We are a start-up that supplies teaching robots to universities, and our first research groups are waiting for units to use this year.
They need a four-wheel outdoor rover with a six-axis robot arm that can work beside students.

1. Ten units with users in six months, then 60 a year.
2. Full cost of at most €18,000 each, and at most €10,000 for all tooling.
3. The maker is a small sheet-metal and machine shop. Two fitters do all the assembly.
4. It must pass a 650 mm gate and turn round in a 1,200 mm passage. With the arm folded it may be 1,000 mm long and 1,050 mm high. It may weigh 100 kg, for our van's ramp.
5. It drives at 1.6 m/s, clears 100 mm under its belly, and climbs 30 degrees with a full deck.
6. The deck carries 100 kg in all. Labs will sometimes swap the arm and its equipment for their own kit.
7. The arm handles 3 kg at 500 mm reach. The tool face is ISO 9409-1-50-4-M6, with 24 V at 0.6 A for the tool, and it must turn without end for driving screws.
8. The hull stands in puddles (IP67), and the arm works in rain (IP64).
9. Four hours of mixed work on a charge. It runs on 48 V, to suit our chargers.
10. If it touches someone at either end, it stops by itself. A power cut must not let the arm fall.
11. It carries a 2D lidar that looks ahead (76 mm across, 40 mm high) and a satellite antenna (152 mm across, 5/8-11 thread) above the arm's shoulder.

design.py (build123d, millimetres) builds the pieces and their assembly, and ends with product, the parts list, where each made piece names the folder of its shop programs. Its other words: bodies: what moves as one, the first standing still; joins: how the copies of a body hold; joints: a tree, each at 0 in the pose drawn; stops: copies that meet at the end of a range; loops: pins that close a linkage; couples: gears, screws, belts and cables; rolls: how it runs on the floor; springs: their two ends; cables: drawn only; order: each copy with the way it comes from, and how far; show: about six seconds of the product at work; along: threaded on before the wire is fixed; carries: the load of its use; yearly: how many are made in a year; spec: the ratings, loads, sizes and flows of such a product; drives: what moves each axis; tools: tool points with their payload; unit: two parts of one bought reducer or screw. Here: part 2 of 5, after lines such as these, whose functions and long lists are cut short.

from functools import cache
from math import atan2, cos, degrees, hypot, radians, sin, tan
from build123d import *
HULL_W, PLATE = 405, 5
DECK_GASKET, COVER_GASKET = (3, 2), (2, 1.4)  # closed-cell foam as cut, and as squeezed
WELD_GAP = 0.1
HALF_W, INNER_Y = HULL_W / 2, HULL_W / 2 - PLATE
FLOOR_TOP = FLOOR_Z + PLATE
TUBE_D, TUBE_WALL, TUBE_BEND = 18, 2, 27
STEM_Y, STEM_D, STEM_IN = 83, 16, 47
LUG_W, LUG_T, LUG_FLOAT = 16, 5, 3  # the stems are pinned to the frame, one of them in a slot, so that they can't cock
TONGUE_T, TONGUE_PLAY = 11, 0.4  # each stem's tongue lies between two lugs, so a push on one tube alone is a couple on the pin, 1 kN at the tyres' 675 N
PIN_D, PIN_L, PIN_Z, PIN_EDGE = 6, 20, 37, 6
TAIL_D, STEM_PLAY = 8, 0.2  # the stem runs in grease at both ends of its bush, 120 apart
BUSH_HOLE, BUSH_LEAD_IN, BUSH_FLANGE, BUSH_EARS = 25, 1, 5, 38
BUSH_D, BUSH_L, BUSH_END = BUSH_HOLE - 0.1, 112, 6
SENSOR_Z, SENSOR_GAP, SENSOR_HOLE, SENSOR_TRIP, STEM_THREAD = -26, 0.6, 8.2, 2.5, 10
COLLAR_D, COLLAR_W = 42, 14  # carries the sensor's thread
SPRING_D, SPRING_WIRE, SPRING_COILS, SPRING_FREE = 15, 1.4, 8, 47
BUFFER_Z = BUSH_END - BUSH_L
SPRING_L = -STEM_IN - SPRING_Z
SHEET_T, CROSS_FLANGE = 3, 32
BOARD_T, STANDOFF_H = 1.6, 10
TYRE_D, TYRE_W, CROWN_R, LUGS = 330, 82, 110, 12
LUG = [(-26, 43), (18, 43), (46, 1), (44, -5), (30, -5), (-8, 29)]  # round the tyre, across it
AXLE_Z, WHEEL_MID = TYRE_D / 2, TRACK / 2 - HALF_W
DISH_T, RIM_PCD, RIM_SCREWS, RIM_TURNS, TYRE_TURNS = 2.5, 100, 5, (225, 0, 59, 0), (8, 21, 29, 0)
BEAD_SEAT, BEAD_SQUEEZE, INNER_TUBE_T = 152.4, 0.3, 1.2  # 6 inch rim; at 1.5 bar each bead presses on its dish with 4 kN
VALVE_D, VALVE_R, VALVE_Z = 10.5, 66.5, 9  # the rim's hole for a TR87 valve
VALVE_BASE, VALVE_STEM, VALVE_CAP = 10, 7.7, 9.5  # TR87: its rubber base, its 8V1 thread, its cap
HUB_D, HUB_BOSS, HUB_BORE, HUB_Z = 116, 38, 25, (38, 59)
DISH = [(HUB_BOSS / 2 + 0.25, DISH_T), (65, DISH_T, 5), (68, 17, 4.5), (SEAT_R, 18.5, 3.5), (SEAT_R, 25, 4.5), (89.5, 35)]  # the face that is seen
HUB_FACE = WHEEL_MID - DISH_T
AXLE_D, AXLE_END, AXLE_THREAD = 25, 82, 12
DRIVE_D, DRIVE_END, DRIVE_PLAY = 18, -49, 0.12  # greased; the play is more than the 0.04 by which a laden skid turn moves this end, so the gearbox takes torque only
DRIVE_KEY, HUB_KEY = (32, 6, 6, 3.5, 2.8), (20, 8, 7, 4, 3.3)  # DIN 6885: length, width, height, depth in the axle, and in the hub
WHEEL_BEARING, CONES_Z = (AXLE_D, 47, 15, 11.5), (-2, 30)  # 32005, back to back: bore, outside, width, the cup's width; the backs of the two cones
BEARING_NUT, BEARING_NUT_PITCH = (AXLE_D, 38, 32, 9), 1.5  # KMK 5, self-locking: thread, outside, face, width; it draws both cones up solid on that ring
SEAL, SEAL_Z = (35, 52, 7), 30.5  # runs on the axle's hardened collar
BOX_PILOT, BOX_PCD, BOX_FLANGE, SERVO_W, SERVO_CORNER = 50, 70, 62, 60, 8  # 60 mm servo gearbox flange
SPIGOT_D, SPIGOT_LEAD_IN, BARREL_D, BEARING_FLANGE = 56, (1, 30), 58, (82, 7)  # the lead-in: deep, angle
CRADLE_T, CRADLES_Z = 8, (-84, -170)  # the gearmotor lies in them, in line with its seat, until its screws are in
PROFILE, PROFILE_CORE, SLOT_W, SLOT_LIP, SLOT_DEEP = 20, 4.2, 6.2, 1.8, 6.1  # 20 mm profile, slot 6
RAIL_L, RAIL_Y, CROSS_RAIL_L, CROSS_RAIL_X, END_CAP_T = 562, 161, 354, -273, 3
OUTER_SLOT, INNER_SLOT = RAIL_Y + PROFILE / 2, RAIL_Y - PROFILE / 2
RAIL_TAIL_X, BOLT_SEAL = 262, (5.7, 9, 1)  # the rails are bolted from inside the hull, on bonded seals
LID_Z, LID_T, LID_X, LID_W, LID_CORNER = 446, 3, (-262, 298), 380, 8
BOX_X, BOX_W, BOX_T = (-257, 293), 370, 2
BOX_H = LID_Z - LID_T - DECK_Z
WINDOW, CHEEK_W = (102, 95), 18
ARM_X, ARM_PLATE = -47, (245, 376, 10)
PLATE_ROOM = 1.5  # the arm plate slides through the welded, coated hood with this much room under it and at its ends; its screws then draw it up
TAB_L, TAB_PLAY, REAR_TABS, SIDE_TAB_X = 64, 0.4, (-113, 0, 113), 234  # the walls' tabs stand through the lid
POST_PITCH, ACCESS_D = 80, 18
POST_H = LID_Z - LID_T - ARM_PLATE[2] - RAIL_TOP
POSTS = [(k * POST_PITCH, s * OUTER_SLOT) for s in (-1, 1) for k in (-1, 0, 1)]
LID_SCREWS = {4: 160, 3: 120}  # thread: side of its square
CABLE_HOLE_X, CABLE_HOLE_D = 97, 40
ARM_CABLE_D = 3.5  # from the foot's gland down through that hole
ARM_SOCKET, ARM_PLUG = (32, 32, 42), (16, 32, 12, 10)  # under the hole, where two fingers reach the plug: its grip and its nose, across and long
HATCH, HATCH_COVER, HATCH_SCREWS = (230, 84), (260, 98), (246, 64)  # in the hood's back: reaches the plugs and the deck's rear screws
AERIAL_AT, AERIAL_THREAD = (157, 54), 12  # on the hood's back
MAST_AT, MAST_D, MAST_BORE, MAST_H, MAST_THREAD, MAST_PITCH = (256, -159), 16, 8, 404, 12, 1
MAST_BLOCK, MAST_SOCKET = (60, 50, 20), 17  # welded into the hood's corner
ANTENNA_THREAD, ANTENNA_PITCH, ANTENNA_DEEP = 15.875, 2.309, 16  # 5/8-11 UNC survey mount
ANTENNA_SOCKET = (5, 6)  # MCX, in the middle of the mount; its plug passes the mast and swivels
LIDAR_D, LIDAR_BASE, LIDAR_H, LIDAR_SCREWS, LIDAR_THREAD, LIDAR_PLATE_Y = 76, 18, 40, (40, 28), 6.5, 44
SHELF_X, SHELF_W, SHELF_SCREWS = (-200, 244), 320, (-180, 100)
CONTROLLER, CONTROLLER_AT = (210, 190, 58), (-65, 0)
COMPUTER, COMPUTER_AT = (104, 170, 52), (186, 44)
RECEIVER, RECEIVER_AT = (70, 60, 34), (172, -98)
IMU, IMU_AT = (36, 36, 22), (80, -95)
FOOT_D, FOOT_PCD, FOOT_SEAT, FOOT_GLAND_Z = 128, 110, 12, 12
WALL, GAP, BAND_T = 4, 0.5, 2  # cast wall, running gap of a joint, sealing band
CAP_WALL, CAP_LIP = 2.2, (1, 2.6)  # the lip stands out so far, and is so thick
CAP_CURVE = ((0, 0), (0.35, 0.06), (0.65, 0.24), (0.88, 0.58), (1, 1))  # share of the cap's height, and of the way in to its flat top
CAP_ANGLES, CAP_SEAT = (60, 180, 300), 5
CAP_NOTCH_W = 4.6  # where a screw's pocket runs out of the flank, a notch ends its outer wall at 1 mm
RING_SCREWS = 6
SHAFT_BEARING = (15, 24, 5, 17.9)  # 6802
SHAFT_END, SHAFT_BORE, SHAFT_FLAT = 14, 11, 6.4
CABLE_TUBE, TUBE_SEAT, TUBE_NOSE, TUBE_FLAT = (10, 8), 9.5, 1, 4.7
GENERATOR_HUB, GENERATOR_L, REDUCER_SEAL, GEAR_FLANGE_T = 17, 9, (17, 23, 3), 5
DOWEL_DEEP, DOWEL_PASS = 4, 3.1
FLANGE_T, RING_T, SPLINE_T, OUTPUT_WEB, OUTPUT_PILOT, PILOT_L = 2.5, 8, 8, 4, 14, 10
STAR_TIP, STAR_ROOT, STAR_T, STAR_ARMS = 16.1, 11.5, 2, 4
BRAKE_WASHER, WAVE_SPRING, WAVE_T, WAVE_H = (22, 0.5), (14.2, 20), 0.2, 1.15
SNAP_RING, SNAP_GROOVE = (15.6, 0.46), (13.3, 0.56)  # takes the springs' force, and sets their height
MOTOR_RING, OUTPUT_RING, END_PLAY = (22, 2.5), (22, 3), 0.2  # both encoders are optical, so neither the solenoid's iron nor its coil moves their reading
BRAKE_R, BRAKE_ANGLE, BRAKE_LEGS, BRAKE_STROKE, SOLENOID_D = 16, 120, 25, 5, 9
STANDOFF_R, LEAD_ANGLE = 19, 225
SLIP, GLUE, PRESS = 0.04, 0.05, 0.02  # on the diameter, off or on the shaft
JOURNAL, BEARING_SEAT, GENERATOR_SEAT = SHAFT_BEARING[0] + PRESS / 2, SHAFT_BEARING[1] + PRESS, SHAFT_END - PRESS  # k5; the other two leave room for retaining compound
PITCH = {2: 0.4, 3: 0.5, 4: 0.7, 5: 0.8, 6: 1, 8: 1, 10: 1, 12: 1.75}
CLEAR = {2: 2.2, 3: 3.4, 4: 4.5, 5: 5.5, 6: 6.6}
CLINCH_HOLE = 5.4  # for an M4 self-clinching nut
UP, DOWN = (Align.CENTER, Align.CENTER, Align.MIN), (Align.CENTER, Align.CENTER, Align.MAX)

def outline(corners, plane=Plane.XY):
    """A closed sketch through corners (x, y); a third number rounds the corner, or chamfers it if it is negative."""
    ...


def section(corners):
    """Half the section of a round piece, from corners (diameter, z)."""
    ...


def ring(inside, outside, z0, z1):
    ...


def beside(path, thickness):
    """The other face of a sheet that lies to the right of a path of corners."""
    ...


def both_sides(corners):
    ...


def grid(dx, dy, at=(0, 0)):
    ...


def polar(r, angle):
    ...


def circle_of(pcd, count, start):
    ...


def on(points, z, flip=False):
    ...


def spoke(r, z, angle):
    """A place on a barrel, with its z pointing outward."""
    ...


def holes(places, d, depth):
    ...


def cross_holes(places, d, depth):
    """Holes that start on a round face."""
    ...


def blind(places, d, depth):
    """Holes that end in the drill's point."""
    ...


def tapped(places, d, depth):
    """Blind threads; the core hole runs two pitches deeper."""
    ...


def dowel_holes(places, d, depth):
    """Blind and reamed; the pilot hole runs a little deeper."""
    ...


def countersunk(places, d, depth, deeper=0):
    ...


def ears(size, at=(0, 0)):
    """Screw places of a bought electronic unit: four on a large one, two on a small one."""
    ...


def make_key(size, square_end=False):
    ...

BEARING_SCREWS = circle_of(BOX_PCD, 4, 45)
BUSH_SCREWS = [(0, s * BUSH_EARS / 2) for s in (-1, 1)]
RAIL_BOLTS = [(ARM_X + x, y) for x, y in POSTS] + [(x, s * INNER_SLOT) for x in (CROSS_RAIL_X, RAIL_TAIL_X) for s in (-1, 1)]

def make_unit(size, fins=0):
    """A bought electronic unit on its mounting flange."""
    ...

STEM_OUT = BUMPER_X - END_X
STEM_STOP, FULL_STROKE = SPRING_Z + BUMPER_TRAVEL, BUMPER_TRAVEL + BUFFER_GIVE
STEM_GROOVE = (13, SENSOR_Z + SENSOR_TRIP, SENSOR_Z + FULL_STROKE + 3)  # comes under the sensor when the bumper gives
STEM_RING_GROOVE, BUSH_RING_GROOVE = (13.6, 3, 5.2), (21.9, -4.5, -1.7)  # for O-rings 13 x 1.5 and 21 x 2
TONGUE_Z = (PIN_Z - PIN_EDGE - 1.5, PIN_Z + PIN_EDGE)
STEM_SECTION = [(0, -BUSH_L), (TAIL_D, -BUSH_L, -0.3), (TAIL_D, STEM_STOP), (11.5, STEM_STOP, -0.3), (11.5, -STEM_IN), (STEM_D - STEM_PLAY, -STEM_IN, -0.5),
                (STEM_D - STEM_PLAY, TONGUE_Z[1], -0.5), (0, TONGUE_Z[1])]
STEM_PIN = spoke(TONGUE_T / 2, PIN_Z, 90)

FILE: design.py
@cache
def make_bumper_stem():
    with BuildPart() as stem:
        revolve(section(STEM_SECTION), Axis.Z)
        for d, z0, z1 in (STEM_GROOVE, STEM_RING_GROOVE):
            revolve(ring(d, STEM_D, z0, z1), Axis.Z, mode=Mode.SUBTRACT)
        with Locations(*[(0, side * (TONGUE_T + STEM_D) / 2, TONGUE_Z[0]) for side in (-1, 1)]):
            Box(STEM_D, STEM_D, STEM_D, align=UP, mode=Mode.SUBTRACT)
        holes([STEM_PIN], PIN_D, TONGUE_T)
        tapped(on([(0, 0)], -BUSH_L, True), 4, STEM_THREAD)
    return stem.part


@cache
def make_bumper_lug(play=0):
    """The origin is on the pin; y points to the upright, on which it is welded."""
    tube = STEM_OUT - PIN_Z
    with BuildPart() as lug:
        with BuildSketch():
            add(outline(both_sides([(LUG_W / 2, -PIN_EDGE, 3), (LUG_W / 2, tube - TUBE_D / 3)])))
            with Locations((0, tube)):
                Circle(TUBE_D / 2 + WELD_GAP, mode=Mode.SUBTRACT)
            if play:
                SlotCenterToCenter(play, PIN_D + 0.3, mode=Mode.SUBTRACT)
            else:
                Circle((PIN_D + 0.3) / 2, mode=Mode.SUBTRACT)
        extrude(amount=LUG_T)
    return lug.part


BUSH_TIP, BUSH_WIDE, SPRING_ROOM, GUIDE_END = BUSH_EARS + 10, 29, SPRING_D + 0.5, -STEM_IN - FULL_STROKE - 1
BUSH_SECTION = [(TAIL_D + STEM_PLAY, -BUSH_L), (BUSH_D, -BUSH_L, -1), (BUSH_D, 0), (BUSH_TIP, 0), (BUSH_TIP, BUSH_FLANGE), (24, BUSH_FLANGE), (24, 10, -1), (STEM_D, 10, -0.6),
                (STEM_D, GUIDE_END), (SPRING_ROOM, GUIDE_END), (SPRING_ROOM, BUFFER_Z), (TAIL_D + STEM_PLAY, BUFFER_Z)]


@cache
def make_bumper_bush():
    with BuildPart() as bush:
        revolve(section(BUSH_SECTION), Axis.Z)
        Box(BUSH_WIDE, 2 * BUSH_TIP, 3 * BUSH_L, mode=Mode.INTERSECT)
        holes(on(BUSH_SCREWS, BUSH_FLANGE), CLEAR[4], BUSH_FLANGE)
        revolve(ring(BUSH_RING_GROOVE[0], BUSH_D + 1, *BUSH_RING_GROOVE[1:]), Axis.Z, mode=Mode.SUBTRACT)
        cross_holes([spoke(BUSH_D / 2, SENSOR_Z, 0)], SENSOR_HOLE, BUSH_D / 2)
    return bush.part


COLLAR_SECTION = [(BUSH_D + 0.1, -COLLAR_W / 2, -0.5), (COLLAR_D, -COLLAR_W / 2, -0.5), (COLLAR_D, COLLAR_W / 2, -0.5), (BUSH_D + 0.1, COLLAR_W / 2, -0.5)]
COLLAR_THREADS = {8: spoke(COLLAR_D / 2, 0, 0), 4: spoke(COLLAR_D / 2, 0, 180)}  # sensor, set screw


@cache
def make_sensor_collar():
    with BuildPart() as collar:
        revolve(section(COLLAR_SECTION), Axis.Z)
        for d, place in COLLAR_THREADS.items():
            cross_holes([place], d, COLLAR_D / 2)
    return collar.part


@cache
def make_bumper_spring():
    with BuildPart() as spring:
        revolve(ring(SPRING_D - 2 * SPRING_WIRE, SPRING_D, 0, SPRING_L), Axis.Z)
    return spring.part


@cache
def make_bumper_sensor():
    with BuildPart() as sensor:
        revolve(section([(0, 0), (8, 0, -0.3), (8, 18), (7, 18), (7, 24), (0, 24)]), Axis.Z)
    return sensor.part


# ================================================================ Wheels
def whole(side):
    """A section from its half on one side of the wheel's middle."""
    return side + [(d, -z, *r) for d, z, *r in side[::-1] if z]


_, WELL_FLOOR, WELL_EDGE, BEAD_TOE, *BEAD = ((2 * r, z) for r, z, *_ in beside(DISH, DISH_T))  # the dish's face toward the tyre
TYRE_INSIDE = [(172, 17), (204, 29), (270, 31, 10), (290, 0)]


@cache
def make_tyre():
    half = TYRE_W / 2
    toe, *bead = [(d - 2 * BEAD_SQUEEZE, z) for d, z in (BEAD_TOE, *BEAD)]
    carcass = [*bead, (2 * DISH[-1][0] + 3, DISH[-1][1]), (244, half - 0.8), (244.5, half), (247.5, half), (248, half - 0.8), (288, half - 4, 12), (304, 0)]
    with BuildSketch(Plane.XZ) as tread:
        with Locations((TYRE_D / 2 - CROWN_R, 0)):
            Circle(CROWN_R)
        add(outline(whole([(128, half - 3), (140, half - 1), (TYRE_D / 2 + 5, half - 8)])), mode=Mode.INTERSECT)
    with BuildPart() as lug:
        extrude(outline(LUG, Plane.YZ.offset(-170)), 45)
        revolve(tread.sketch, Axis.Z, mode=Mode.INTERSECT)
    left_and_right = (lug.part.mirror(Plane.XY), lug.part)
    with BuildPart() as tyre:
        revolve(section(whole([toe, *carcass])), Axis.Z)
        add([left_and_right[k % 2].transformed((0, 0, k * 180 / LUGS)) for k in range(2 * LUGS)])
        revolve(section(whole([(WELL_EDGE[0], toe[1]), toe, *TYRE_INSIDE])), Axis.Z, mode=Mode.SUBTRACT)
    return tyre.part


RIM_HOLES = circle_of(RIM_PCD, RIM_SCREWS, 0)
VALVE = spoke(-VALVE_R, VALVE_Z, 0)
VALVE_HOLE, VALVE_DEEP = VALVE * Pos(0, 0, 4), 9


@cache
def make_inner_tube():
    """Pumped up, it fills tyre and well. Its bent valve stands through the outer dish."""
    skin = [(WELL_FLOOR[0] + 1, 0), WELL_EDGE, BEAD_TOE, *TYRE_INSIDE]
    air = [(2 * r, max(z, 0), *radius) for r, z, *radius in beside([(d / 2, *rest) for d, *rest in skin], INNER_TUBE_T)]
    air[0], air[-1] = (air[0][0], 0), (air[-1][0], 0)
    with BuildPart() as tube:
        revolve(section(whole(skin)), Axis.Z)
        with BuildLine() as bend:
            FilletPolyline(*[(VALVE * Pos(0, 0, out)).position + (0, 0, up) for out, up in ((-3.5, 0), (9, 0), (9, 9))], radius=5)
        with BuildSketch(Plane(VALVE).offset(-3.5)):
            Circle(VALVE_STEM / 2)
        sweep(path=bend.line)
        with Locations(VALVE * Pos(0, 0, -3.5)):
            Cylinder(VALVE_BASE / 2, 6.5, align=UP)
        with Locations(bend.line @ 1):
            Cylinder(VALVE_CAP / 2, 9, align=UP)
        revolve(section(whole(air)), Axis.Z, mode=Mode.SUBTRACT)
    return tube.part


@cache
def make_rim_dish(valve=True):
    with BuildPart() as dish:
        revolve(outline(DISH + beside(DISH, DISH_T)[::-1], Plane.XZ), Axis.Z)
        holes(on(RIM_HOLES, DISH_T), CLEAR[5], DISH_T)
        if valve:
            holes([VALVE_HOLE], VALVE_D, VALVE_DEEP)
    return dish.part


HUB_T, HUB_NECK = 7, 44
HUB_SECTION = [(HUB_BORE, HUB_Z[0], -0.5), (HUB_NECK, HUB_Z[0], -0.5), (HUB_NECK, HUB_FACE - HUB_T), (HUB_D, HUB_FACE - HUB_T, -0.5), (HUB_D, HUB_FACE, -0.5),
               (HUB_BOSS, HUB_FACE), (HUB_BOSS, HUB_Z[1], -1), (HUB_BORE, HUB_Z[1], -0.5)]


@cache
def make_hub():
    with BuildPart() as hub:
        revolve(section(HUB_SECTION), Axis.Z)
        with Locations((0, 0, HUB_Z[0])):
            Box(HUB_BORE / 2 + HUB_KEY[4], HUB_KEY[1], HUB_Z[1] - HUB_Z[0], align=(Align.MIN, Align.CENTER, Align.MIN), mode=Mode.SUBTRACT)
        holes(on(RIM_HOLES, HUB_FACE), 5, HUB_T)
    return hub.part


AXLE_COLLAR = (SEAL[0], CONES_Z[1], HUB_Z[0])  # the outer cone bears on one face, the hub on the other
AXLE_SEAT = AXLE_D + PRESS / 2  # k5
AXLE_SHOULDER = HUB_Z[1] - 0.5
AXLE_RELIEF = (9.6, AXLE_SHOULDER, AXLE_SHOULDER + 3)
NUT_RELIEF = (22.8, CONES_Z[0] - 1, CONES_Z[0] + 1.5)
AXLE_STEP = CONES_Z[0] - BEARING_NUT[3] - 1
AXLE_SECTION = [(0, DRIVE_END), (DRIVE_D - DRIVE_PLAY, DRIVE_END, -1), (DRIVE_D - DRIVE_PLAY, AXLE_STEP), (AXLE_D, AXLE_STEP, -1), (AXLE_D, NUT_RELIEF[1]),
                (AXLE_SEAT, NUT_RELIEF[2]), (AXLE_SEAT, AXLE_COLLAR[1]), AXLE_COLLAR[:2], (AXLE_COLLAR[0], AXLE_COLLAR[2], -0.8), (HUB_BORE - SLIP, AXLE_COLLAR[2]),
                (HUB_BORE - SLIP, AXLE_SHOULDER, -0.5), (AXLE_THREAD, AXLE_SHOULDER), (AXLE_THREAD, AXLE_END, -1), (0, AXLE_END)]
DRIVE_KEY_AT = spoke(DRIVE_D / 2 - DRIVE_KEY[3], DRIVE_END + 2.5 + DRIVE_KEY[0] / 2, 0)
HUB_KEY_AT = spoke(HUB_BORE / 2 - HUB_KEY[3], AXLE_SHOULDER - HUB_KEY[0] / 2, 0)  # its keyway runs out at the shoulder


@cache
def make_axle():
    with BuildPart() as axle:
        revolve(section(AXLE_SECTION), Axis.Z)
        revolve(ring(AXLE_RELIEF[0], AXLE_THREAD + 1, *AXLE_RELIEF[1:]), Axis.Z, mode=Mode.SUBTRACT)
        revolve(ring(NUT_RELIEF[0], AXLE_D + 1, *NUT_RELIEF[1:]), Axis.Z, mode=Mode.SUBTRACT)
        add([DRIVE_KEY_AT * make_key(DRIVE_KEY), HUB_KEY_AT * make_key(HUB_KEY, True)], mode=Mode.SUBTRACT)
    return axle.part


CONES = [Pos(0, 0, CONES_Z[0]), Location((0, 0, CONES_Z[1]), (180, 0, 0))]
CUP_SEAT, CUPS_Z = WHEEL_BEARING[1] - PRESS, (CONES_Z[0] + WHEEL_BEARING[2], CONES_Z[1] - WHEEL_BEARING[2])
HOUSING_NOSE = HUB_FACE - HUB_T - 1  # the hub's flange runs close before it, and flings the dirt off the seal
O_RING_GROOVE = (SPIGOT_D - 2.3, -3.7, -1.5)
SCREW_RING_SEAT = (8.9, 1.15)  # grips an O-ring round each screw
BEARING_HOUSING_SECTION = [(BOX_PILOT, 0.2 - PLATE, -0.3), (SPIGOT_D - SLIP, 0.2 - PLATE, -0.4), (SPIGOT_D - SLIP, 0), (BEARING_FLANGE[0], 0, -0.5), (*BEARING_FLANGE, -0.5), (BARREL_D, BEARING_FLANGE[1], 1),
                           (BARREL_D, HOUSING_NOSE, -0.5), (SEAL[1], HOUSING_NOSE, -0.8), (SEAL[1], SEAL_Z), (CUP_SEAT, SEAL_Z, -0.5), (CUP_SEAT, CUPS_Z[1]), (40, CUPS_Z[1]),
                           (40, CUPS_Z[0]), (CUP_SEAT, CUPS_Z[0]), (CUP_SEAT, CONES_Z[0], -0.5), (BOX_PILOT, CONES_Z[0])]


@cache
def make_bearing_housing():
    """Its flange is square, and stays clear of the floor's seam."""
    with BuildPart() as housing:
        revolve(section(BEARING_HOUSING_SECTION), Axis.Z)
        revolve(ring(O_RING_GROOVE[0], SPIGOT_D + 1, *O_RING_GROOVE[1:]), Axis.Z, mode=Mode.SUBTRACT)
        Box(BOX_FLANGE, BOX_FLANGE, 3 * HOUSING_NOSE, mode=Mode.INTERSECT)
        holes(on(BEARING_SCREWS, BEARING_FLANGE[1]), CLEAR[5], BEARING_FLANGE[1])
        holes(on(BEARING_SCREWS, 0, True), *SCREW_RING_SEAT)
    return housing.part


GEARBOX_END, SERVO_END, SERVO_PLUGS = -72, -HALF_W + 5, (-150, -180)
BOX_FLANGE_T, BOX_THREAD, PILOT_END = 12, 9.5, CONES_Z[0] - 0.5
OUTPUT_FACE, OUTPUT_END = AXLE_STEP - 0.6, DRIVE_END - 4


@cache
def make_wheel_gearbox():
    recess = OUTPUT_FACE - 0.5
    with BuildPart() as gearbox:
        with BuildSketch(Plane.XY.offset(-PLATE - BOX_FLANGE_T), Plane.XY.offset(GEARBOX_END)):
            RectangleRounded(BOX_FLANGE, BOX_FLANGE, 5)
        extrude(amount=BOX_FLANGE_T)
        revolve(section([(0, GEARBOX_END), (SERVO_W, GEARBOX_END), (SERVO_W, -PLATE), (BOX_PILOT - SLIP, -PLATE), (BOX_PILOT - SLIP, PILOT_END, -0.3), (0, PILOT_END)]), Axis.Z)
        holes([(0, 0, PILOT_END)], 41, PILOT_END - recess)
        holes([(0, 0, recess)], 30.4, recess - OUTPUT_END)
        holes([(0, 0, OUTPUT_END + 10.1)], 40.4, 10.3)
        holes(on(BEARING_SCREWS, -PLATE), 5, BOX_THREAD)
    return gearbox.part


@cache
def make_wheel_gearbox_output():
    with BuildPart() as output:
        revolve(section([(0, OUTPUT_END), (40, OUTPUT_END), (40, OUTPUT_END + 10), (30, OUTPUT_END + 10), (30, OUTPUT_FACE), (DRIVE_D, OUTPUT_FACE, -0.5), (DRIVE_D, DRIVE_END - 1), (0, DRIVE_END - 1)]), Axis.Z)
        with Locations((0, 0, OUTPUT_FACE)):
            Box(DRIVE_D / 2 + DRIVE_KEY[4], DRIVE_KEY[1], OUTPUT_FACE - DRIVE_END + 1, align=(Align.MIN, Align.CENTER, Align.MAX), mode=Mode.SUBTRACT)
    return output.part


def servo_section():
    return outline([(x * SERVO_W / 2, y * SERVO_W / 2, -SERVO_CORNER) for x, y in ((-1, -1), (1, -1), (1, 1), (-1, 1))])


@cache
def make_wheel_servo():
    with BuildPart() as servo:
        extrude(Pos(0, 0, GEARBOX_END) * servo_section(), -104)  # motor and brake
        revolve(section([(0, SERVO_END), (56, SERVO_END, 3), (56, GEARBOX_END - 104), (0, GEARBOX_END - 104)]), Axis.Z)  # encoder
        with Locations(*[spoke(26, z, 0) for z in SERVO_PLUGS]):
            Cylinder(7, 16, align=UP)
    return servo.part


@cache
def make_motor_cradle():
    """The origin is on the motor's axis; x points up."""
    floor, top, out = FLOOR_TOP - AXLE_Z, -12, SERVO_W / 2 + 10
    with BuildPart() as cradle:
        with BuildSketch():
            add(outline([(floor, -out), (top, -out, 3), (top, out, 3), (floor, out)]))
            add(servo_section(), mode=Mode.SUBTRACT)
        extrude(amount=CRADLE_T)
    return cradle.part


# ================================================================ Rails, box and sensors
SLOT = both_sides([(SLOT_W / 2, 0), (SLOT_W / 2, -SLOT_LIP), (5.5, -SLOT_LIP), (5.5, -3.4), (2.8, -SLOT_DEEP)])


def profile(cells):
    """Section of a slotted aluminium profile, one or two cells wide."""
    centres = [((k - (cells - 1) / 2) * PROFILE, 0) for k in range(cells)]
    slots = [Pos(x, 0) * Rot(0, 0, a) * Pos(0, PROFILE / 2) for x, _ in centres for a in (0, 180)]
    slots += [Rot(0, 0, a) * Pos(0, cells * PROFILE / 2) for a in (90, 270)]
    with BuildSketch() as shape:
        RectangleRounded(cells * PROFILE, PROFILE, 1.5)
        with Locations(*slots):
            add(outline(SLOT), mode=Mode.SUBTRACT)
        with Locations(*centres):
            Circle(PROFILE_CORE / 2, mode=Mode.SUBTRACT)
        if cells == 2:
            add(outline(both_sides([(2.6, 8.2), (2.6, 5.2), (6, 2.4), (6, -2.4), (2.6, -5.2), (2.6, -8.2)])), mode=Mode.SUBTRACT)
    return shape.sketch


RAIL_HOLES = [Location((y - RAIL_Y, PROFILE / 2, x), (-90, 0, 0)) for x, y in RAIL_BOLTS if y > 0 and x != RAIL_TAIL_X]


@cache
def make_rail():
    """z along the rover. The other side's is the same piece, turned over."""
    with BuildPart() as rail:
        extrude(profile(2), RAIL_L / 2, both=True)
        holes(RAIL_HOLES, CLEAR[5], PROFILE)
    return rail.part


CROSS_RAIL_HOLES, BOLT_ROOM = [Location((0, PROFILE / 2, s * INNER_SLOT), (-90, 0, 0)) for s in (-1, 1)], 9  # for the tips of its two bolts


def make_cross_rail():
    with BuildPart() as rail:
        extrude(profile(1), CROSS_RAIL_L / 2, both=True)
        blind(CROSS_RAIL_HOLES, CLEAR[5], BOLT_ROOM)
    return rail.part


POST_ENDS, POST_THREAD = [Pos(0, 0, POST_H), Rot(180, 0, 0)], 18


@cache
def make_post():
    with BuildPart() as post:
        extrude(profile(1), POST_H)
        holes(POST_ENDS, 5, POST_THREAD)
    return post.part


@cache
def make_end_cap(cells):
    with BuildPart() as cap:
        with BuildSketch():
            RectangleRounded(cells * PROFILE, PROFILE, 1.5)
        extrude(amount=END_CAP_T)
        with GridLocations(PROFILE, 0, cells, 1):
            Cylinder(PROFILE_CORE / 2 - 0.1, 5, align=DOWN)
            with PolarLocations(PROFILE_CORE / 2 - 0.25, 3):
                Cylinder(0.4, 4, align=DOWN)  # crush ribs, 0.3 over the bore's size
    return cap.part


PLATE_DOWEL_DEEP, FOOT_DOWEL_DEEP = 6, 8
FOOT_SCREWS, FOOT_DOWELS = circle_of(FOOT_PCD, 4, 45), circle_of(FOOT_PCD, 2, 90)


def make_lid():
    """Its origin lies under the arm's axis."""
    with BuildPart() as lid:
        with BuildSketch():
            with Locations((sum(LID_X) / 2 - ARM_X, 0)):
                RectangleRounded(LID_X[1] - LID_X[0], LID_W, LID_CORNER)
            with Locations(*[Location((BOX_X[1] - BOX_T / 2 - ARM_X, y), 90) for y in REAR_TABS], *[(SIDE_TAB_X - ARM_X, side * (BOX_W - BOX_T) / 2) for side in (-1, 1)]):
                Rectangle(TAB_L + TAB_PLAY, BOX_T + TAB_PLAY, mode=Mode.SUBTRACT)
        extrude(amount=LID_T)
        for d, points in ((ACCESS_D, POSTS), (CLEAR[6], FOOT_SCREWS), (CLEAR[5], FOOT_DOWELS),
                          (CABLE_HOLE_D, [(CABLE_HOLE_X - ARM_X, 0)]), (MAST_D + 0.4, [(MAST_AT[0] - ARM_X, MAST_AT[1])])):
            holes(on(points, LID_T), d, LID_T)
        for d, side in LID_SCREWS.items():
            countersunk(on(grid(side, side), LID_T), d, LID_T)
    return lid.part


def make_arm_plate():
    with BuildPart() as plate:
        with BuildSketch():
            RectangleRounded(*ARM_PLATE[:2], 3)
        extrude(amount=ARM_PLATE[2])
        for d, points in ((CLEAR[5], POSTS), (6, FOOT_SCREWS), *((d, grid(side, side)) for d, side in LID_SCREWS.items())):
            holes(on(points, ARM_PLATE[2]), d, ARM_PLATE[2])
        dowel_holes(on(FOOT_DOWELS, ARM_PLATE[2]), 5, PLATE_DOWEL_DEEP)
    return plate.part


def tabs(places):
    with Locations(*[(x, BOX_H, 0) for x in places]):
        Box(TAB_L, LID_T, BOX_T, align=(Align.CENTER, Align.MIN, Align.MIN))


@cache
def make_box_side():
    slot, low = ARM_PLATE[0] / 2 + PLATE_ROOM, BOX_H - ARM_PLATE[2] - PLATE_ROOM
    with BuildPart() as side:
        extrude(outline([(BOX_X[0], 0), (BOX_X[1], 0), (BOX_X[1], BOX_H), (ARM_X + slot, BOX_H), (ARM_X + slot, low), (ARM_X - slot, low), (ARM_X - slot, BOX_H), (BOX_X[0], BOX_H)]), BOX_T)
        tabs([SIDE_TAB_X])
    return side.part


def make_box_front():
    edge, notch = BOX_W / 2 - BOX_T, RAIL_Y - PROFILE - 0.5
    with BuildPart() as front:
        extrude(outline(both_sides([(WINDOW[0] / 2, WINDOW[1], 1), (WINDOW[0] / 2, 0), (notch, 0), (notch, PROFILE + 0.5), (edge, PROFILE + 0.5), (edge, BOX_H)])), BOX_T)
    return front.part


HATCH_NUTS = grid(*HATCH_SCREWS, (0, BOX_H / 2))


def make_box_rear():
    edge = BOX_W / 2 - BOX_T
    with BuildPart() as rear:
        extrude(outline(both_sides([(HATCH[0] / 2, HATCH[1], 4), (HATCH[0] / 2, 0), (edge, 0), (edge, BOX_H)])), BOX_T)
        tabs(REAR_TABS)
        holes(on(HATCH_NUTS, BOX_T), CLINCH_HOLE, BOX_T)
        holes(on([AERIAL_AT], BOX_T), AERIAL_THREAD + 0.2, BOX_T)
    return rear.part


def make_hatch_cover():
    with BuildPart() as cover:
        with BuildSketch():
            RectangleRounded(*HATCH_COVER, 4)
            with GridLocations(14, 0, 15, 1):
                SlotOverall(50, 5, rotation=90, mode=Mode.SUBTRACT)  # vents
        extrude(amount=BOX_T)
        holes(on(grid(*HATCH_SCREWS), BOX_T), CLEAR[4], BOX_T)
    return cover.part


def make_radio_aerial():
    with BuildPart() as aerial:
        revolve(section([(0, -10), (AERIAL_THREAD, -10), (AERIAL_THREAD, 0), (46, 0), (44, 15, 5), (0, 15)]), Axis.Z)
    return aerial.part


@cache
def make_window_cheek():
    with BuildPart() as cheek:
        Box(CHEEK_W, BOX_H, BOX_T, align=Align.MIN)
    return cheek.part


BOX_UNITS = [(CONTROLLER, CONTROLLER_AT), (COMPUTER, COMPUTER_AT), (RECEIVER, RECEIVER_AT), (IMU, IMU_AT), (ARM_SOCKET, (CABLE_HOLE_X, 0))]
SHELF_NUTS = [p for unit in BOX_UNITS for p in ears(*unit)]
SHELF_BOLTS = [(x, s * INNER_SLOT) for x in SHELF_SCREWS for s in (-1, 1)]


def make_shelf():
    with BuildPart() as shelf:
        with BuildSketch():
            with Locations((sum(SHELF_X) / 2, 0)):
                RectangleRounded(SHELF_X[1] - SHELF_X[0], SHELF_W, 6)
        extrude(amount=SHEET_T)
        holes(on(SHELF_BOLTS, SHEET_T), CLEAR[5], SHEET_T)
        holes(on(SHELF_NUTS, SHEET_T), CLINCH_HOLE, SHEET_T)
    return shelf.part


LIDAR_BOLTS = [(0, s * LIDAR_PLATE_Y) for s in (-1, 1)]


def make_lidar_plate():
    with BuildPart() as plate:
        with BuildSketch():
            SlotCenterToCenter(2 * LIDAR_PLATE_Y, 13, rotation=90)
            RectangleRounded(LIDAR_SCREWS[0] + 10, LIDAR_SCREWS[1] + 10, 5)
        extrude(amount=SHEET_T)
        holes(on(LIDAR_BOLTS, SHEET_T), CLEAR[5], SHEET_T)
        holes(on(grid(*LIDAR_SCREWS), SHEET_T), CLEAR[3], SHEET_T)
    return plate.part


def make_lidar_base():
    with BuildPart() as base:
        revolve(section([(0, 0), (LIDAR_D, 0, 2), (LIDAR_D, LIDAR_BASE, -1), (30, LIDAR_BASE), (30, 8), (0, 8)]), Axis.Z)
        holes(on(grid(*LIDAR_SCREWS), 0, True), 3, LIDAR_THREAD)
    return base.part


def lidar_window():
    with BuildPart() as window:
        with BuildSketch(Plane.YZ):
            with Locations((0, LIDAR_BASE + 9)):
                SlotOverall(54, 13)
        extrude(amount=-LIDAR_D)
        revolve(ring(LIDAR_D - 8, LIDAR_D - 1, 0, LIDAR_H), Axis.Z, mode=Mode.INTERSECT)
    return window.part


def make_lidar_head():
    with BuildPart() as head:
        revolve(section([(0, 8.2), (29.8, 8.2), (29.8, LIDAR_BASE + 0.6), (LIDAR_D - 2, LIDAR_BASE + 0.6), (LIDAR_D - 2, LIDAR_H - 1, 7), (30, LIDAR_H), (30, LIDAR_H - 0.8), (0, LIDAR_H - 0.8)]), Axis.Z)
        add(lidar_window(), mode=Mode.SUBTRACT)
        extrude(outline([(-15, LIDAR_H - 0.6), (-LIDAR_D / 2 + 1.6, LIDAR_H - 1.5, 6.4), (-LIDAR_D / 2 + 1.6, LIDAR_BASE + 14), (-LIDAR_D / 2, LIDAR_BASE + 14), (-LIDAR_D / 2, LIDAR_H + 1), (-15, LIDAR_H + 1)], Plane.XZ),
                0.4, both=True, mode=Mode.SUBTRACT)  # seam of its shell
    return head.part


MAST_FOOT = -LID_T - MAST_SOCKET
MAST_END, MAST_RELIEF = MAST_FOOT - 14, (10.6, MAST_FOOT - 2, MAST_FOOT)
MAST_SECTION = [(MAST_BORE, MAST_END), (MAST_THREAD, MAST_END, -0.7), (MAST_THREAD, MAST_FOOT), (MAST_D - 0.1, MAST_FOOT, -0.3), (MAST_D - 0.1, 0), (MAST_D, 0), (MAST_D, MAST_H - 4),
                (ANTENNA_THREAD, MAST_H - 4), (ANTENNA_THREAD, MAST_H + ANTENNA_DEEP, -1.5), (MAST_BORE, MAST_H + ANTENNA_DEEP)]
BLOCK_AT = (BOX_X[1] - BOX_T - MAST_BLOCK[0] / 2 - MAST_AT[0], BOX_T - BOX_W / 2 + MAST_BLOCK[1] / 2 - MAST_AT[1])
STUD_HOLE = MAST_THREAD + 0.5


def make_mast_block():
    """The origin is on the mast's axis, under the lid."""
    with BuildPart() as block:
        with Locations(BLOCK_AT):
            Box(*MAST_BLOCK, align=DOWN)
        holes([(0, 0, 0)], MAST_D, MAST_SOCKET)
        holes([(0, 0, 0)], STUD_HOLE, MAST_BLOCK[2])
    return block.part


def make_mast():
    with BuildPart() as mast:
        revolve(section(MAST_SECTION), Axis.Z)
        revolve(ring(MAST_RELIEF[0], MAST_THREAD + 1, *MAST_RELIEF[1:]), Axis.Z, mode=Mode.SUBTRACT)
    return mast.part


def make_antenna():
    with BuildPart() as antenna:
        revolve(section([(ANTENNA_THREAD, 0), (40, 0, 1), (40, 22), (58, 24, 3), (68, 34), (140, 45, 20), (152, 49), (152, 54), (150, 54), (143, 61.5, 5), (0, 69), (0, ANTENNA_DEEP), (ANTENNA_THREAD, ANTENNA_DEEP)]), Axis.Z)
        with Locations((0, 0, ANTENNA_DEEP)):
            Cylinder(ANTENNA_SOCKET[0] / 2, ANTENNA_SOCKET[1], align=DOWN)
    return antenna.part


def make_grommet():
    """Split, so that it closes round the arm's cable; its lip springs out under the lid."""
    waist = CABLE_HOLE_D + 0.4
    with BuildPart() as grommet:
        revolve(section([(ARM_CABLE_D, -3.5), (CABLE_HOLE_D - 1, -3.5), (CABLE_HOLE_D + 3, -0.5), (CABLE_HOLE_D + 3, 0), (waist, 0), (waist, LID_T - 1), (ARM_CABLE_D, LID_T - 1)]), Axis.Z)
    return grommet.part

def make_arm_socket():
    with BuildPart() as socket:
        add(make_unit(ARM_SOCKET))
        holes([(0, 0, ARM_SOCKET[2])], *ARM_PLUG[2:])
    return socket.part


def make_arm_plug():
    grip, long, nose, deep = ARM_PLUG
    with BuildPart() as plug:
        revolve(section([(0, 0.5 - deep), (nose - SLIP, 0.5 - deep, -0.5), (nose - SLIP, 0), (grip, 0), (grip, long - 6), (grip / 2, long), (0, long)]), Axis.Z)
    return plug.part


# ================================================================ Arm
RING_ANGLES = [(k + 0.5) * 360 / RING_SCREWS for k in range(RING_SCREWS)]
RING_SINK = 0.3  # the heads of the radial screws lie under the neck's curve


def neck_screws(j):
    """The radial screws of a neck; z = 0 is the open end of the joint that it takes."""
    return [spoke(j.r - BAND_T, -(j.band + GAP) / 2, a) for a in RING_ANGLES]


def spigot_holes(j):
    return [spoke(j.socket / 2, -(j.band + GAP) / 2, a) for a in RING_ANGLES]


def neck_section(j, bore):
    """Corners from the shoulder over the neck, which the band covers, into the socket."""
    return [(j.d - 2 * BAND_T, -j.band), (j.d - 2 * BAND_T, -GAP), (j.socket, -GAP, -0.4), (j.socket, -j.band), (bore, -j.band)]


def neck_holes(j, place=Location()):
    countersunk([place * p for p in neck_screws(j)], j.screw, j.r - BAND_T - j.socket / 2 + 0.2, RING_SINK)


def branch(j):
    """The open end of whatever a housing's branch takes."""
    return Location(Plane((j.reach, 0, j.centre), x_dir=(0, 0, 1), z_dir=(1, 0, 0)))


def rim_plane(j, lift=0):
    return Plane(Pos(0, 0, j.rim) * Rot(0, -j.slant, 0)).offset(lift)


def cap_screws(j):
    """Where they pass the rim."""
    return [(x, y, j.rim + x * tan(radians(j.slant))) for x, y in (polar(j.cap_r, a) for a in CAP_ANGLES)]


def gear_screws(j):
    return circle_of(j.gear_pcd, RING_SCREWS, 30)


def gear_dowel(j):
    return -j.gear_pcd / 2, 0


def output_dowel(j):
    return -j.output_pcd / 2, 0


def output_screws(j):
    return circle_of(j.output_pcd, RING_SCREWS, 30)


BOSS_D, SPOT_D, CAP_THREAD, BRANCH_STEP, RIDGE_W = 8, 4, 8, 0.8, 5


def housing_room(j, stock=0):
    """The inside of a joint housing; with stock, as it is cast."""
    tall = j.centre + j.r + 12
    with BuildPart() as web:
        revolve(ring(j.can_d + 1, j.d - 3, j.seat, j.seat + RING_T), Axis.Z)
        if stock:
            revolve(ring(j.can_d + 1 - 2 * stock, j.gear_d - 1, j.seat - stock, j.seat + RING_T), Axis.Z)
        with BuildSketch(Plane.XY.offset(j.seat + 1)):
            with Locations(*[Rot(0, 0, a) * Pos(j.cap_r + 4, 0) for a in CAP_ANGLES]):
                SlotCenterToCenter(8, BOSS_D)
        extrude(amount=tall)
    with BuildPart() as room:
        revolve(section([(0, -12), (j.gear_d - 2 * stock, -12), (j.gear_d - 2 * stock, j.seat + 2), (j.d - 2 * WALL, j.seat + 4), (j.d - 2 * WALL, tall), (0, tall)]), Axis.Z)
        with Locations(branch(j)):
            Cylinder(j.socket / 2 - 2, j.reach, align=DOWN)
        add(web.part, mode=Mode.SUBTRACT)
    return room.part


def housing_body(j, end=0, neck=0):
    """Barrel and branch, before the rim is cut."""
    with BuildPart() as body:
        revolve(ring(0, j.d, -end, j.centre + j.r + 8), Axis.Z)
        with Locations(branch(j) * Pos(0, 0, -j.band)):
            Cylinder(j.r - BRANCH_STEP, j.reach - j.band, align=DOWN)
            Cylinder(j.r - (0 if neck else BAND_T), j.band - GAP + neck, align=UP)
            Box(RIDGE_W, j.d - 0.4, j.reach - j.band, align=DOWN)  # the ridge along each side of the branch
    return body.part


@cache
def make_housing(j):
    with BuildPart() as housing:
        add(housing_body(j))
        add(housing_room(j), mode=Mode.SUBTRACT)
        split(bisect_by=rim_plane(j), keep=Keep.BOTTOM)
        with Locations(branch(j)):
            add(revolve(section([(0, -j.band), (j.socket, -j.band), (j.socket, -GAP - 0.4), (j.socket + 0.8, -GAP), (0, -GAP)]), Axis.Z, mode=Mode.PRIVATE), mode=Mode.SUBTRACT)
        revolve(section([(0, 0), (j.gear_d + 1, 0), (j.gear_d, 0.5), (0, 0.5)]), Axis.Z, mode=Mode.SUBTRACT)
        neck_holes(j, branch(j))
        holes(on(gear_screws(j), j.seat, True), 3, RING_T)
        dowel_holes(on([gear_dowel(j)], j.seat, True), 3, DOWEL_DEEP)
        holes([(x, y, z + 2) for x, y, z in cap_screws(j)], SPOT_D, 2 + j.spot)
        tapped([(x, y, z - j.spot) for x, y, z in cap_screws(j)], 3, CAP_THREAD)
    return housing.part


def cap_body(j, wall):
    """Lofted from the slanted rim to the flat top."""
    low, high = j.rim + (0 if wall else 2), j.centre + j.top + j.top_x * tan(radians(j.top_slant)) - wall
    with BuildPart() as body:
        for rise, draw in CAP_CURVE:
            r = j.r - wall - draw * (j.d - j.top_d) / 2
            with BuildSketch(Plane(Pos(rise * j.top_x, 0, low + rise * (high - low)) * Rot(0, rise * (j.slant - j.top_slant) - j.slant, 0))):
                Ellipse(r / cos(radians(j.slant * (1 - rise))), r)
        loft()
    return body.part


@cache
def make_cap(j):
    with BuildPart() as cap:
        with BuildSketch(rim_plane(j, COVER_GASKET[1])):
            Ellipse((j.r + CAP_LIP[0]) / cos(radians(j.slant)), j.r + CAP_LIP[0])
        extrude(amount=CAP_LIP[1])
        add(cap_body(j, 0))
        with BuildPart(mode=Mode.SUBTRACT):
            add(cap_body(j, CAP_WALL))
            holes([(x, y, 2 * j.d) for x, y, _ in cap_screws(j)], 8.4, 2 * j.d)  # leaves the pillars
        holes([(x, y, z + CAP_SEAT) for x, y, z in cap_screws(j)], CLEAR[3], 2 * CAP_SEAT)
        holes([Location((x, y, z + CAP_SEAT), (180, 0, 0)) for x, y, z in cap_screws(j)], 6.2, j.d)
        for angle, (x, y, z) in zip(CAP_ANGLES, cap_screws(j)):
            if angle in j.notches:
                with Locations(Location((x, y, z + j.notches[angle]), angle)):
                    Box(j.r, CAP_NOTCH_W, j.d, align=(Align.MIN, Align.CENTER, Align.MIN), mode=Mode.SUBTRACT)
    return cap.part


@cache
def make_cap_gasket(j):
    stretch = 1 / cos(radians(j.slant))
    screws = [(x * stretch, y) for x, y, _ in cap_screws(j)]
    with BuildPart() as gasket:
        with BuildSketch():
            Ellipse((j.r + 0.5) * stretch, j.r + 0.5)
            Ellipse((j.r - WALL + 0.5) * stretch, j.r - WALL + 0.5, mode=Mode.SUBTRACT)
            with Locations(*screws):
                Circle(4)
                Circle(2.2, mode=Mode.SUBTRACT)
        extrude(amount=COVER_GASKET[0])
    return gasket.part


def band_bore(j):
    """As sold; the band is stretched over its neck."""
    return round(0.978 * (j.d - 2 * BAND_T), 1)


@cache
def make_band(j):
    """Its lip presses on the face of the next housing or tube."""
    lip = [(j.d - 1, -0.1), (j.d - 1, -1.6), (j.d - 2.8, -1.6), (j.d - 1.8, 0.3), (j.d - 2.8, 0.3), (j.d - 3.8, -0.6)]
    with BuildPart() as band:
        revolve(section([(band_bore(j), -j.band), (j.d + 0.4, -j.band, -0.4), (j.d + 0.4, -0.1, -0.4), *lip, (band_bore(j), -0.6)]), Axis.Z)
    return band.part


def can_section(j):
    bore, bottom, lip = BEARING_SEAT, j.seat - FLANGE_T, j.bulkhead + SHAFT_BEARING[2] + END_PLAY
    return [(j.stator, bottom, -0.3), (j.gear_d - SLIP, bottom), (j.gear_d - SLIP, j.seat, -0.3), (j.can_d, j.seat), (j.can_d, j.can_top, -0.5), (bore - 2.5, j.can_top),
            (bore - 2.5, lip), (bore, lip), (bore, j.bulkhead, -0.3), (j.stator - 1.5, j.bulkhead), (j.stator - 1.5, j.stack_z + j.stack), (j.stator, j.stack_z + j.stack)]


STANDOFFS = [polar(STANDOFF_R, a) for a in CAP_ANGLES]
BRAKE_SCREWS = [polar(STANDOFF_R, BRAKE_ANGLE + s * BRAKE_LEGS) for s in (-1, 1)]
BRAKE_AT = polar(BRAKE_R, BRAKE_ANGLE)
CAN_THREAD, BRAKE_GUIDE = 4, (3.2, 2.5)
LEAD_SLOT = (3, 7)  # wide, and deep to the windings: the motor's leads rise straight into their plug, clear of the brake star


def flange_holes(j, z):
    holes(on(gear_screws(j), z), CLEAR[3], FLANGE_T)
    holes(on([gear_dowel(j)], z), DOWEL_PASS, FLANGE_T)


@cache
def make_motor_can(j):
    """Holds the stator and the rear bearing, and carries brake and board."""
    with BuildPart() as can:
        revolve(section(can_section(j)), Axis.Z)
        flange_holes(j, j.seat)
        tapped(on(STANDOFFS + BRAKE_SCREWS, j.can_top), 2, CAN_THREAD)
        blind(on([BRAKE_AT], j.can_top), *BRAKE_GUIDE)
        with BuildSketch(Plane.XY.offset(j.can_top)):
            with Locations(polar(j.lead_r, LEAD_ANGLE)):
                SlotCenterToCenter(j.lead_row, LEAD_SLOT[0], rotation=LEAD_ANGLE + 90)
        extrude(amount=-LEAD_SLOT[1], mode=Mode.SUBTRACT)
    return can.part


def plate_section(j):
    bore, top = BEARING_SEAT, j.front_bearing + SHAFT_BEARING[2]
    return [(bore - 2.5, j.gear_l), (j.gear_d - SLIP, j.gear_l, -0.3), (j.gear_d - SLIP, j.gear_l + FLANGE_T), (j.stator - SLIP, j.gear_l + FLANGE_T), (j.stator - SLIP, j.seat, -0.3),
            (bore + 5, j.seat), (bore + 5, top), (bore, top, -0.3), (bore, j.front_bearing), (bore - 2.5, j.front_bearing)]


@cache
def make_motor_plate(j):
    with BuildPart() as plate:
        revolve(section(plate_section(j)), Axis.Z)
        flange_holes(j, j.gear_l + FLANGE_T)
    return plate.part


def shaft_section(j):
    journal, land, step = JOURNAL, SHAFT_BEARING[0] + 2, j.washer_z - 0.3
    front, low, high = j.front_bearing + SHAFT_BEARING[2], j.stack_z - 2, j.stack_z + j.stack + 2
    seat = [(land, front), (land, low), (j.rotor_bore - GLUE, low, -0.3)] if j.rotor_bore > land else [(j.rotor_bore - GLUE, front)]
    return [(SHAFT_BORE, j.shaft_start), (GENERATOR_SEAT, j.shaft_start, -0.3), (GENERATOR_SEAT, j.gear_l), (journal, j.gear_l), (journal, front), *seat, (j.rotor_bore - GLUE, high), (j.rotor_bore + 2, high),
            (j.rotor_bore + 2, high + 1), (land, high + 1), (land, j.bulkhead), (journal, j.bulkhead), (journal, step), (SHAFT_END - SLIP, step), (SHAFT_END - SLIP, j.shaft_end, -0.2), (SHAFT_BORE, j.shaft_end)]


def snap_groove(j):
    top = j.snap_z + SNAP_RING[1]
    return SNAP_GROOVE[0], top - SNAP_GROOVE[1], top


def shaft_flats(j):
    """From and to: the one that drives the wave generator, and the one for brake washers and encoder ring."""
    return (j.shaft_start, j.gear_l - 1), (j.washer_z - 0.3, j.shaft_end)


@cache
def make_rotor_shaft(j):
    with BuildPart() as shaft:
        revolve(section(shaft_section(j)), Axis.Z)
        revolve(ring(SNAP_GROOVE[0], SHAFT_END + 1, *snap_groove(j)[1:]), Axis.Z, mode=Mode.SUBTRACT)
        for z0, z1 in shaft_flats(j):
            with Locations((SHAFT_FLAT, 0, z0)):
                Box(2, SHAFT_END, z1 - z0, align=(Align.MIN, Align.CENTER, Align.MIN), mode=Mode.SUBTRACT)
    return shaft.part


def flatted_bore(play):
    """Fits the rotor shaft's ends, with this much more play on the radius."""
    with BuildSketch() as bore:
        Circle(SHAFT_END / 2 + play)
        with Locations((SHAFT_FLAT + max(play, PRESS), 0)):
            Rectangle(2, SHAFT_END, align=(Align.MIN, Align.CENTER), mode=Mode.SUBTRACT)
    return bore.sketch


BRAKE_SEAT_SECTION = [(JOURNAL + SLIP, -1), (17.8, -1), (17.8, -0.6), (21, -0.6), (21, 0.5), (JOURNAL + SLIP, 0.5)]


@cache
def make_brake_seat():
    """Stands on the rear bearing's inner ring, and backs the lower washer. z = 0 is the top of the motor can."""
    with BuildPart() as seat:
        revolve(section(BRAKE_SEAT_SECTION), Axis.Z)
    return seat.part


@cache
def make_brake_star():
    """Held by friction between two washers, so that it slips when the pin stops it at speed."""
    with BuildPart() as star:
        with BuildSketch():
            with PolarLocations(0, STAR_ARMS // 2, BRAKE_ANGLE + 180 / STAR_ARMS, 180):
                Rectangle(3 * STAR_TIP, 4)
            Circle(STAR_TIP, mode=Mode.INTERSECT)
            Circle(STAR_ROOT)
            Circle(SHAFT_END / 2 + 0.1, mode=Mode.SUBTRACT)
        extrude(amount=STAR_T)
    return star.part


@cache
def make_brake_washer():
    with BuildPart() as washer:
        with BuildSketch():
            Circle(BRAKE_WASHER[0] / 2)
            add(flatted_bore(0.1), mode=Mode.SUBTRACT)
        extrude(amount=BRAKE_WASHER[1])
    return washer.part


def output_recess(j):
    return j.socket - 3 * j.screw - 2


def output_thread(j):
    return (j.socket - output_recess(j)) / 2 + 3 * PITCH[j.screw]


def output_section(j):
    recess = output_recess(j)
    return [(TUBE_SEAT, -OUTPUT_WEB), (recess, -OUTPUT_WEB), (recess, -j.band), (j.socket - SLIP, -j.band, -0.4), (j.socket - SLIP, 0, -0.3), (OUTPUT_PILOT - SLIP, 0),
            (OUTPUT_PILOT - SLIP, PILOT_L, -0.3), (TUBE_SEAT, PILOT_L)]


@cache
def make_output_flange(j):
    with BuildPart() as flange:
        revolve(section(output_section(j)), Axis.Z)
        holes(on(output_screws(j), 0), CLEAR[j.output_screw], OUTPUT_WEB)
        holes(on([output_dowel(j)], 0), 3, OUTPUT_WEB)
        tapped(spigot_holes(j), j.screw, output_thread(j))
    return flange.part


def cable_tube_section(j):
    """Its nose stands through the flange, as a bush for the cable."""
    (d, bore), nose, low = CABLE_TUBE, TUBE_SEAT - SLIP, -OUTPUT_WEB - TUBE_NOSE
    return [(bore, low, -0.3), (nose, low), (nose, PILOT_L), (d, PILOT_L), (d, j.tube_top, -0.3), (bore, j.tube_top, -0.4)]


@cache
def make_cable_tube(j):
    """Shields the cable from the rotor, and brings the output's angle up to the board."""
    with BuildPart() as tube:
        revolve(section(cable_tube_section(j)), Axis.Z)
        with Locations((-TUBE_FLAT, 0, j.tube_top)):
            Box(1, CABLE_TUBE[0], OUTPUT_RING[1], align=(Align.MAX, Align.CENTER, Align.MAX), mode=Mode.SUBTRACT)  # the encoder ring goes back on at the same angle
    return tube.part


PLUG_H, BUS_R, BRAKE_PLUG = 7, 21, polar(21, BRAKE_ANGLE - 34)  # height of a mated plug; places of the upper bus plug and the brake's
TOOL_HEADER, TOOL_HEADER_H = polar(BUS_R, 35), 6  # on the wrists' board, for the slip ring's lead: place, and height of the mated plug
BOARD_BORE, BRAKE_HOLE, BOARD_NOTCH = 12, SOLENOID_D + 1, 10
TUBE_BUSH_H = 3.3  # its collar lies captive between the board and the output's encoder ring
BUSH_PRESS, BUSH_PLAY = 0.08, 0.08  # pressed into the board, the thin wall passes all its interference on to the bore, which is turned that much larger
TUBE_BUSH_BORE = CABLE_TUBE[0] + BUSH_PLAY + BUSH_PRESS
TUBE_BUSH_SECTION = [(TUBE_BUSH_BORE, 0, -0.3), (BOARD_BORE + BUSH_PRESS, 0, -0.3), (BOARD_BORE + BUSH_PRESS, BOARD_T), (13.5, BOARD_T), (13.5, TUBE_BUSH_H), (TUBE_BUSH_BORE, TUBE_BUSH_H)]


@cache
def make_tube_bush():
    """In the board's bore: it carries the cable tube's end, and keeps the output's encoder ring centred on its chip."""
    with BuildPart() as bush:
        revolve(section(TUBE_BUSH_SECTION), Axis.Z)
    return bush.part


@cache
def make_drive_board(j):
    with BuildPart() as board:
        with BuildSketch():
            Circle(j.board_d / 2)
            with Locations(*[(x, y) for x, y, _ in cap_screws(j)]):
                Circle(BOARD_NOTCH / 2, mode=Mode.SUBTRACT)
        extrude(amount=BOARD_T)
        for d, points in ((BOARD_BORE, [(0, 0)]), (BRAKE_HOLE, [BRAKE_AT]), (CLEAR[2], STANDOFFS)):
            holes(on(points, BOARD_T), d, BOARD_T)
    return board.part


# The bought parts of a joint
@cache
def make_circular_spline(j):
    with BuildPart() as spline:
        revolve(section([(j.pitch_d + 0.1, j.gear_l - SPLINE_T), (j.gear_d - SLIP, j.gear_l - SPLINE_T, -0.4), (j.gear_d - SLIP, j.gear_l, -0.4), (j.pitch_d + 0.1, j.gear_l)]), Axis.Z)
        holes(on(gear_screws(j), j.gear_l), CLEAR[3], SPLINE_T)
        holes(on([gear_dowel(j)], j.gear_l), 3, 3.5)
    return spline.part


def roller_track(j, d):
    middle = 1 + (j.bearing_w - 1) / 2
    return [(d, middle - 2), (d + 4, middle), (d, middle + 2)]


@cache
def make_output_bearing_outer(j):
    """The reducer's screws pass through its flange."""
    d, top = j.gear_pcd - 7, j.gear_l - SPLINE_T
    flange = [(d, top - GEAR_FLANGE_T), (j.gear_d - SLIP, top - GEAR_FLANGE_T), (j.gear_d - SLIP, top)]
    with BuildPart() as race:
        revolve(section([(d, 1, -0.5), *flange, (j.pitch_d + 2, top), (j.pitch_d + 2, j.bearing_w), (j.output_d + 0.2, j.bearing_w), *roller_track(j, j.output_d + 0.2)[::-1], (j.output_d + 0.2, 1)]), Axis.Z)
        holes(on(gear_screws(j), top), CLEAR[3], GEAR_FLANGE_T)
    return race.part


@cache
def make_output_bearing_inner(j):
    # The row of crossed rollers is drawn as a ridge
    with BuildPart() as race:
        revolve(section([(OUTPUT_PILOT, 0, -0.3), (j.output_d, 0), *roller_track(j, j.output_d), (j.output_d, j.bearing_w), (22, j.bearing_w), (22, j.bearing_w + 1), (OUTPUT_PILOT, j.bearing_w + 1)]), Axis.Z)
        holes(on(output_screws(j), 0, True), j.output_screw, 7)
        holes(on([output_dowel(j)], 0, True), 3, DOWEL_DEEP + 0.5)
    return race.part


@cache
def make_flexspline(j):
    # In use the wave generator bends the cup oval; both are drawn round and without teeth
    low, d, boss = j.bearing_w + 1, j.pitch_d - 0.2, REDUCER_SEAL[1] + 4
    with BuildPart() as cup:
        revolve(section([(OUTPUT_PILOT, low), (d, low, 1.6), (d, j.gear_l - 1), (d - 1.2, j.gear_l - 1), (d - 1.2, low + 0.6, 1), (boss, low + 0.6), (boss, j.seal_z + REDUCER_SEAL[2]),
                         (REDUCER_SEAL[1], j.seal_z + REDUCER_SEAL[2], -0.3), (REDUCER_SEAL[1], j.seal_z), (OUTPUT_PILOT, j.seal_z)]), Axis.Z)
    return cup.part


@cache
def make_wave_generator(j):
    # Its hub runs in the seal in the cup's floor, which keeps the grease out of the hollow shaft. The cam floats on the hub on an Oldham ring; they are drawn as one
    d, z, end = j.pitch_d - 1.6, j.gear_l, j.seal_z + 0.5
    with BuildPart() as plug:
        revolve(section([(0, end), (GENERATOR_HUB, end, -0.3), (GENERATOR_HUB, z - 6), (d, z - 6), (d, z - 1), (d - 2.5, z - 1), (d - 2.5, z - 2), (d - 7, z - 2), (d - 7, z - 1), (19, z - 1), (19, z), (0, z)]), Axis.Z)
        extrude(flatted_bore(0), z, mode=Mode.SUBTRACT)
        holes([(0, 0, z)], SHAFT_END, 1.5)
    return plug.part


@cache
def make_stator(j):
    with BuildPart() as stack:
        revolve(ring(j.air, j.stator - GLUE, j.stack_z, j.stack_z + j.stack), Axis.Z)
        with Locations((0, 0, j.stack_z)):
            with PolarLocations(j.air / 2, j.slots):
                Box(2.4, 1.2, j.stack, align=UP, mode=Mode.SUBTRACT)
    return stack.part
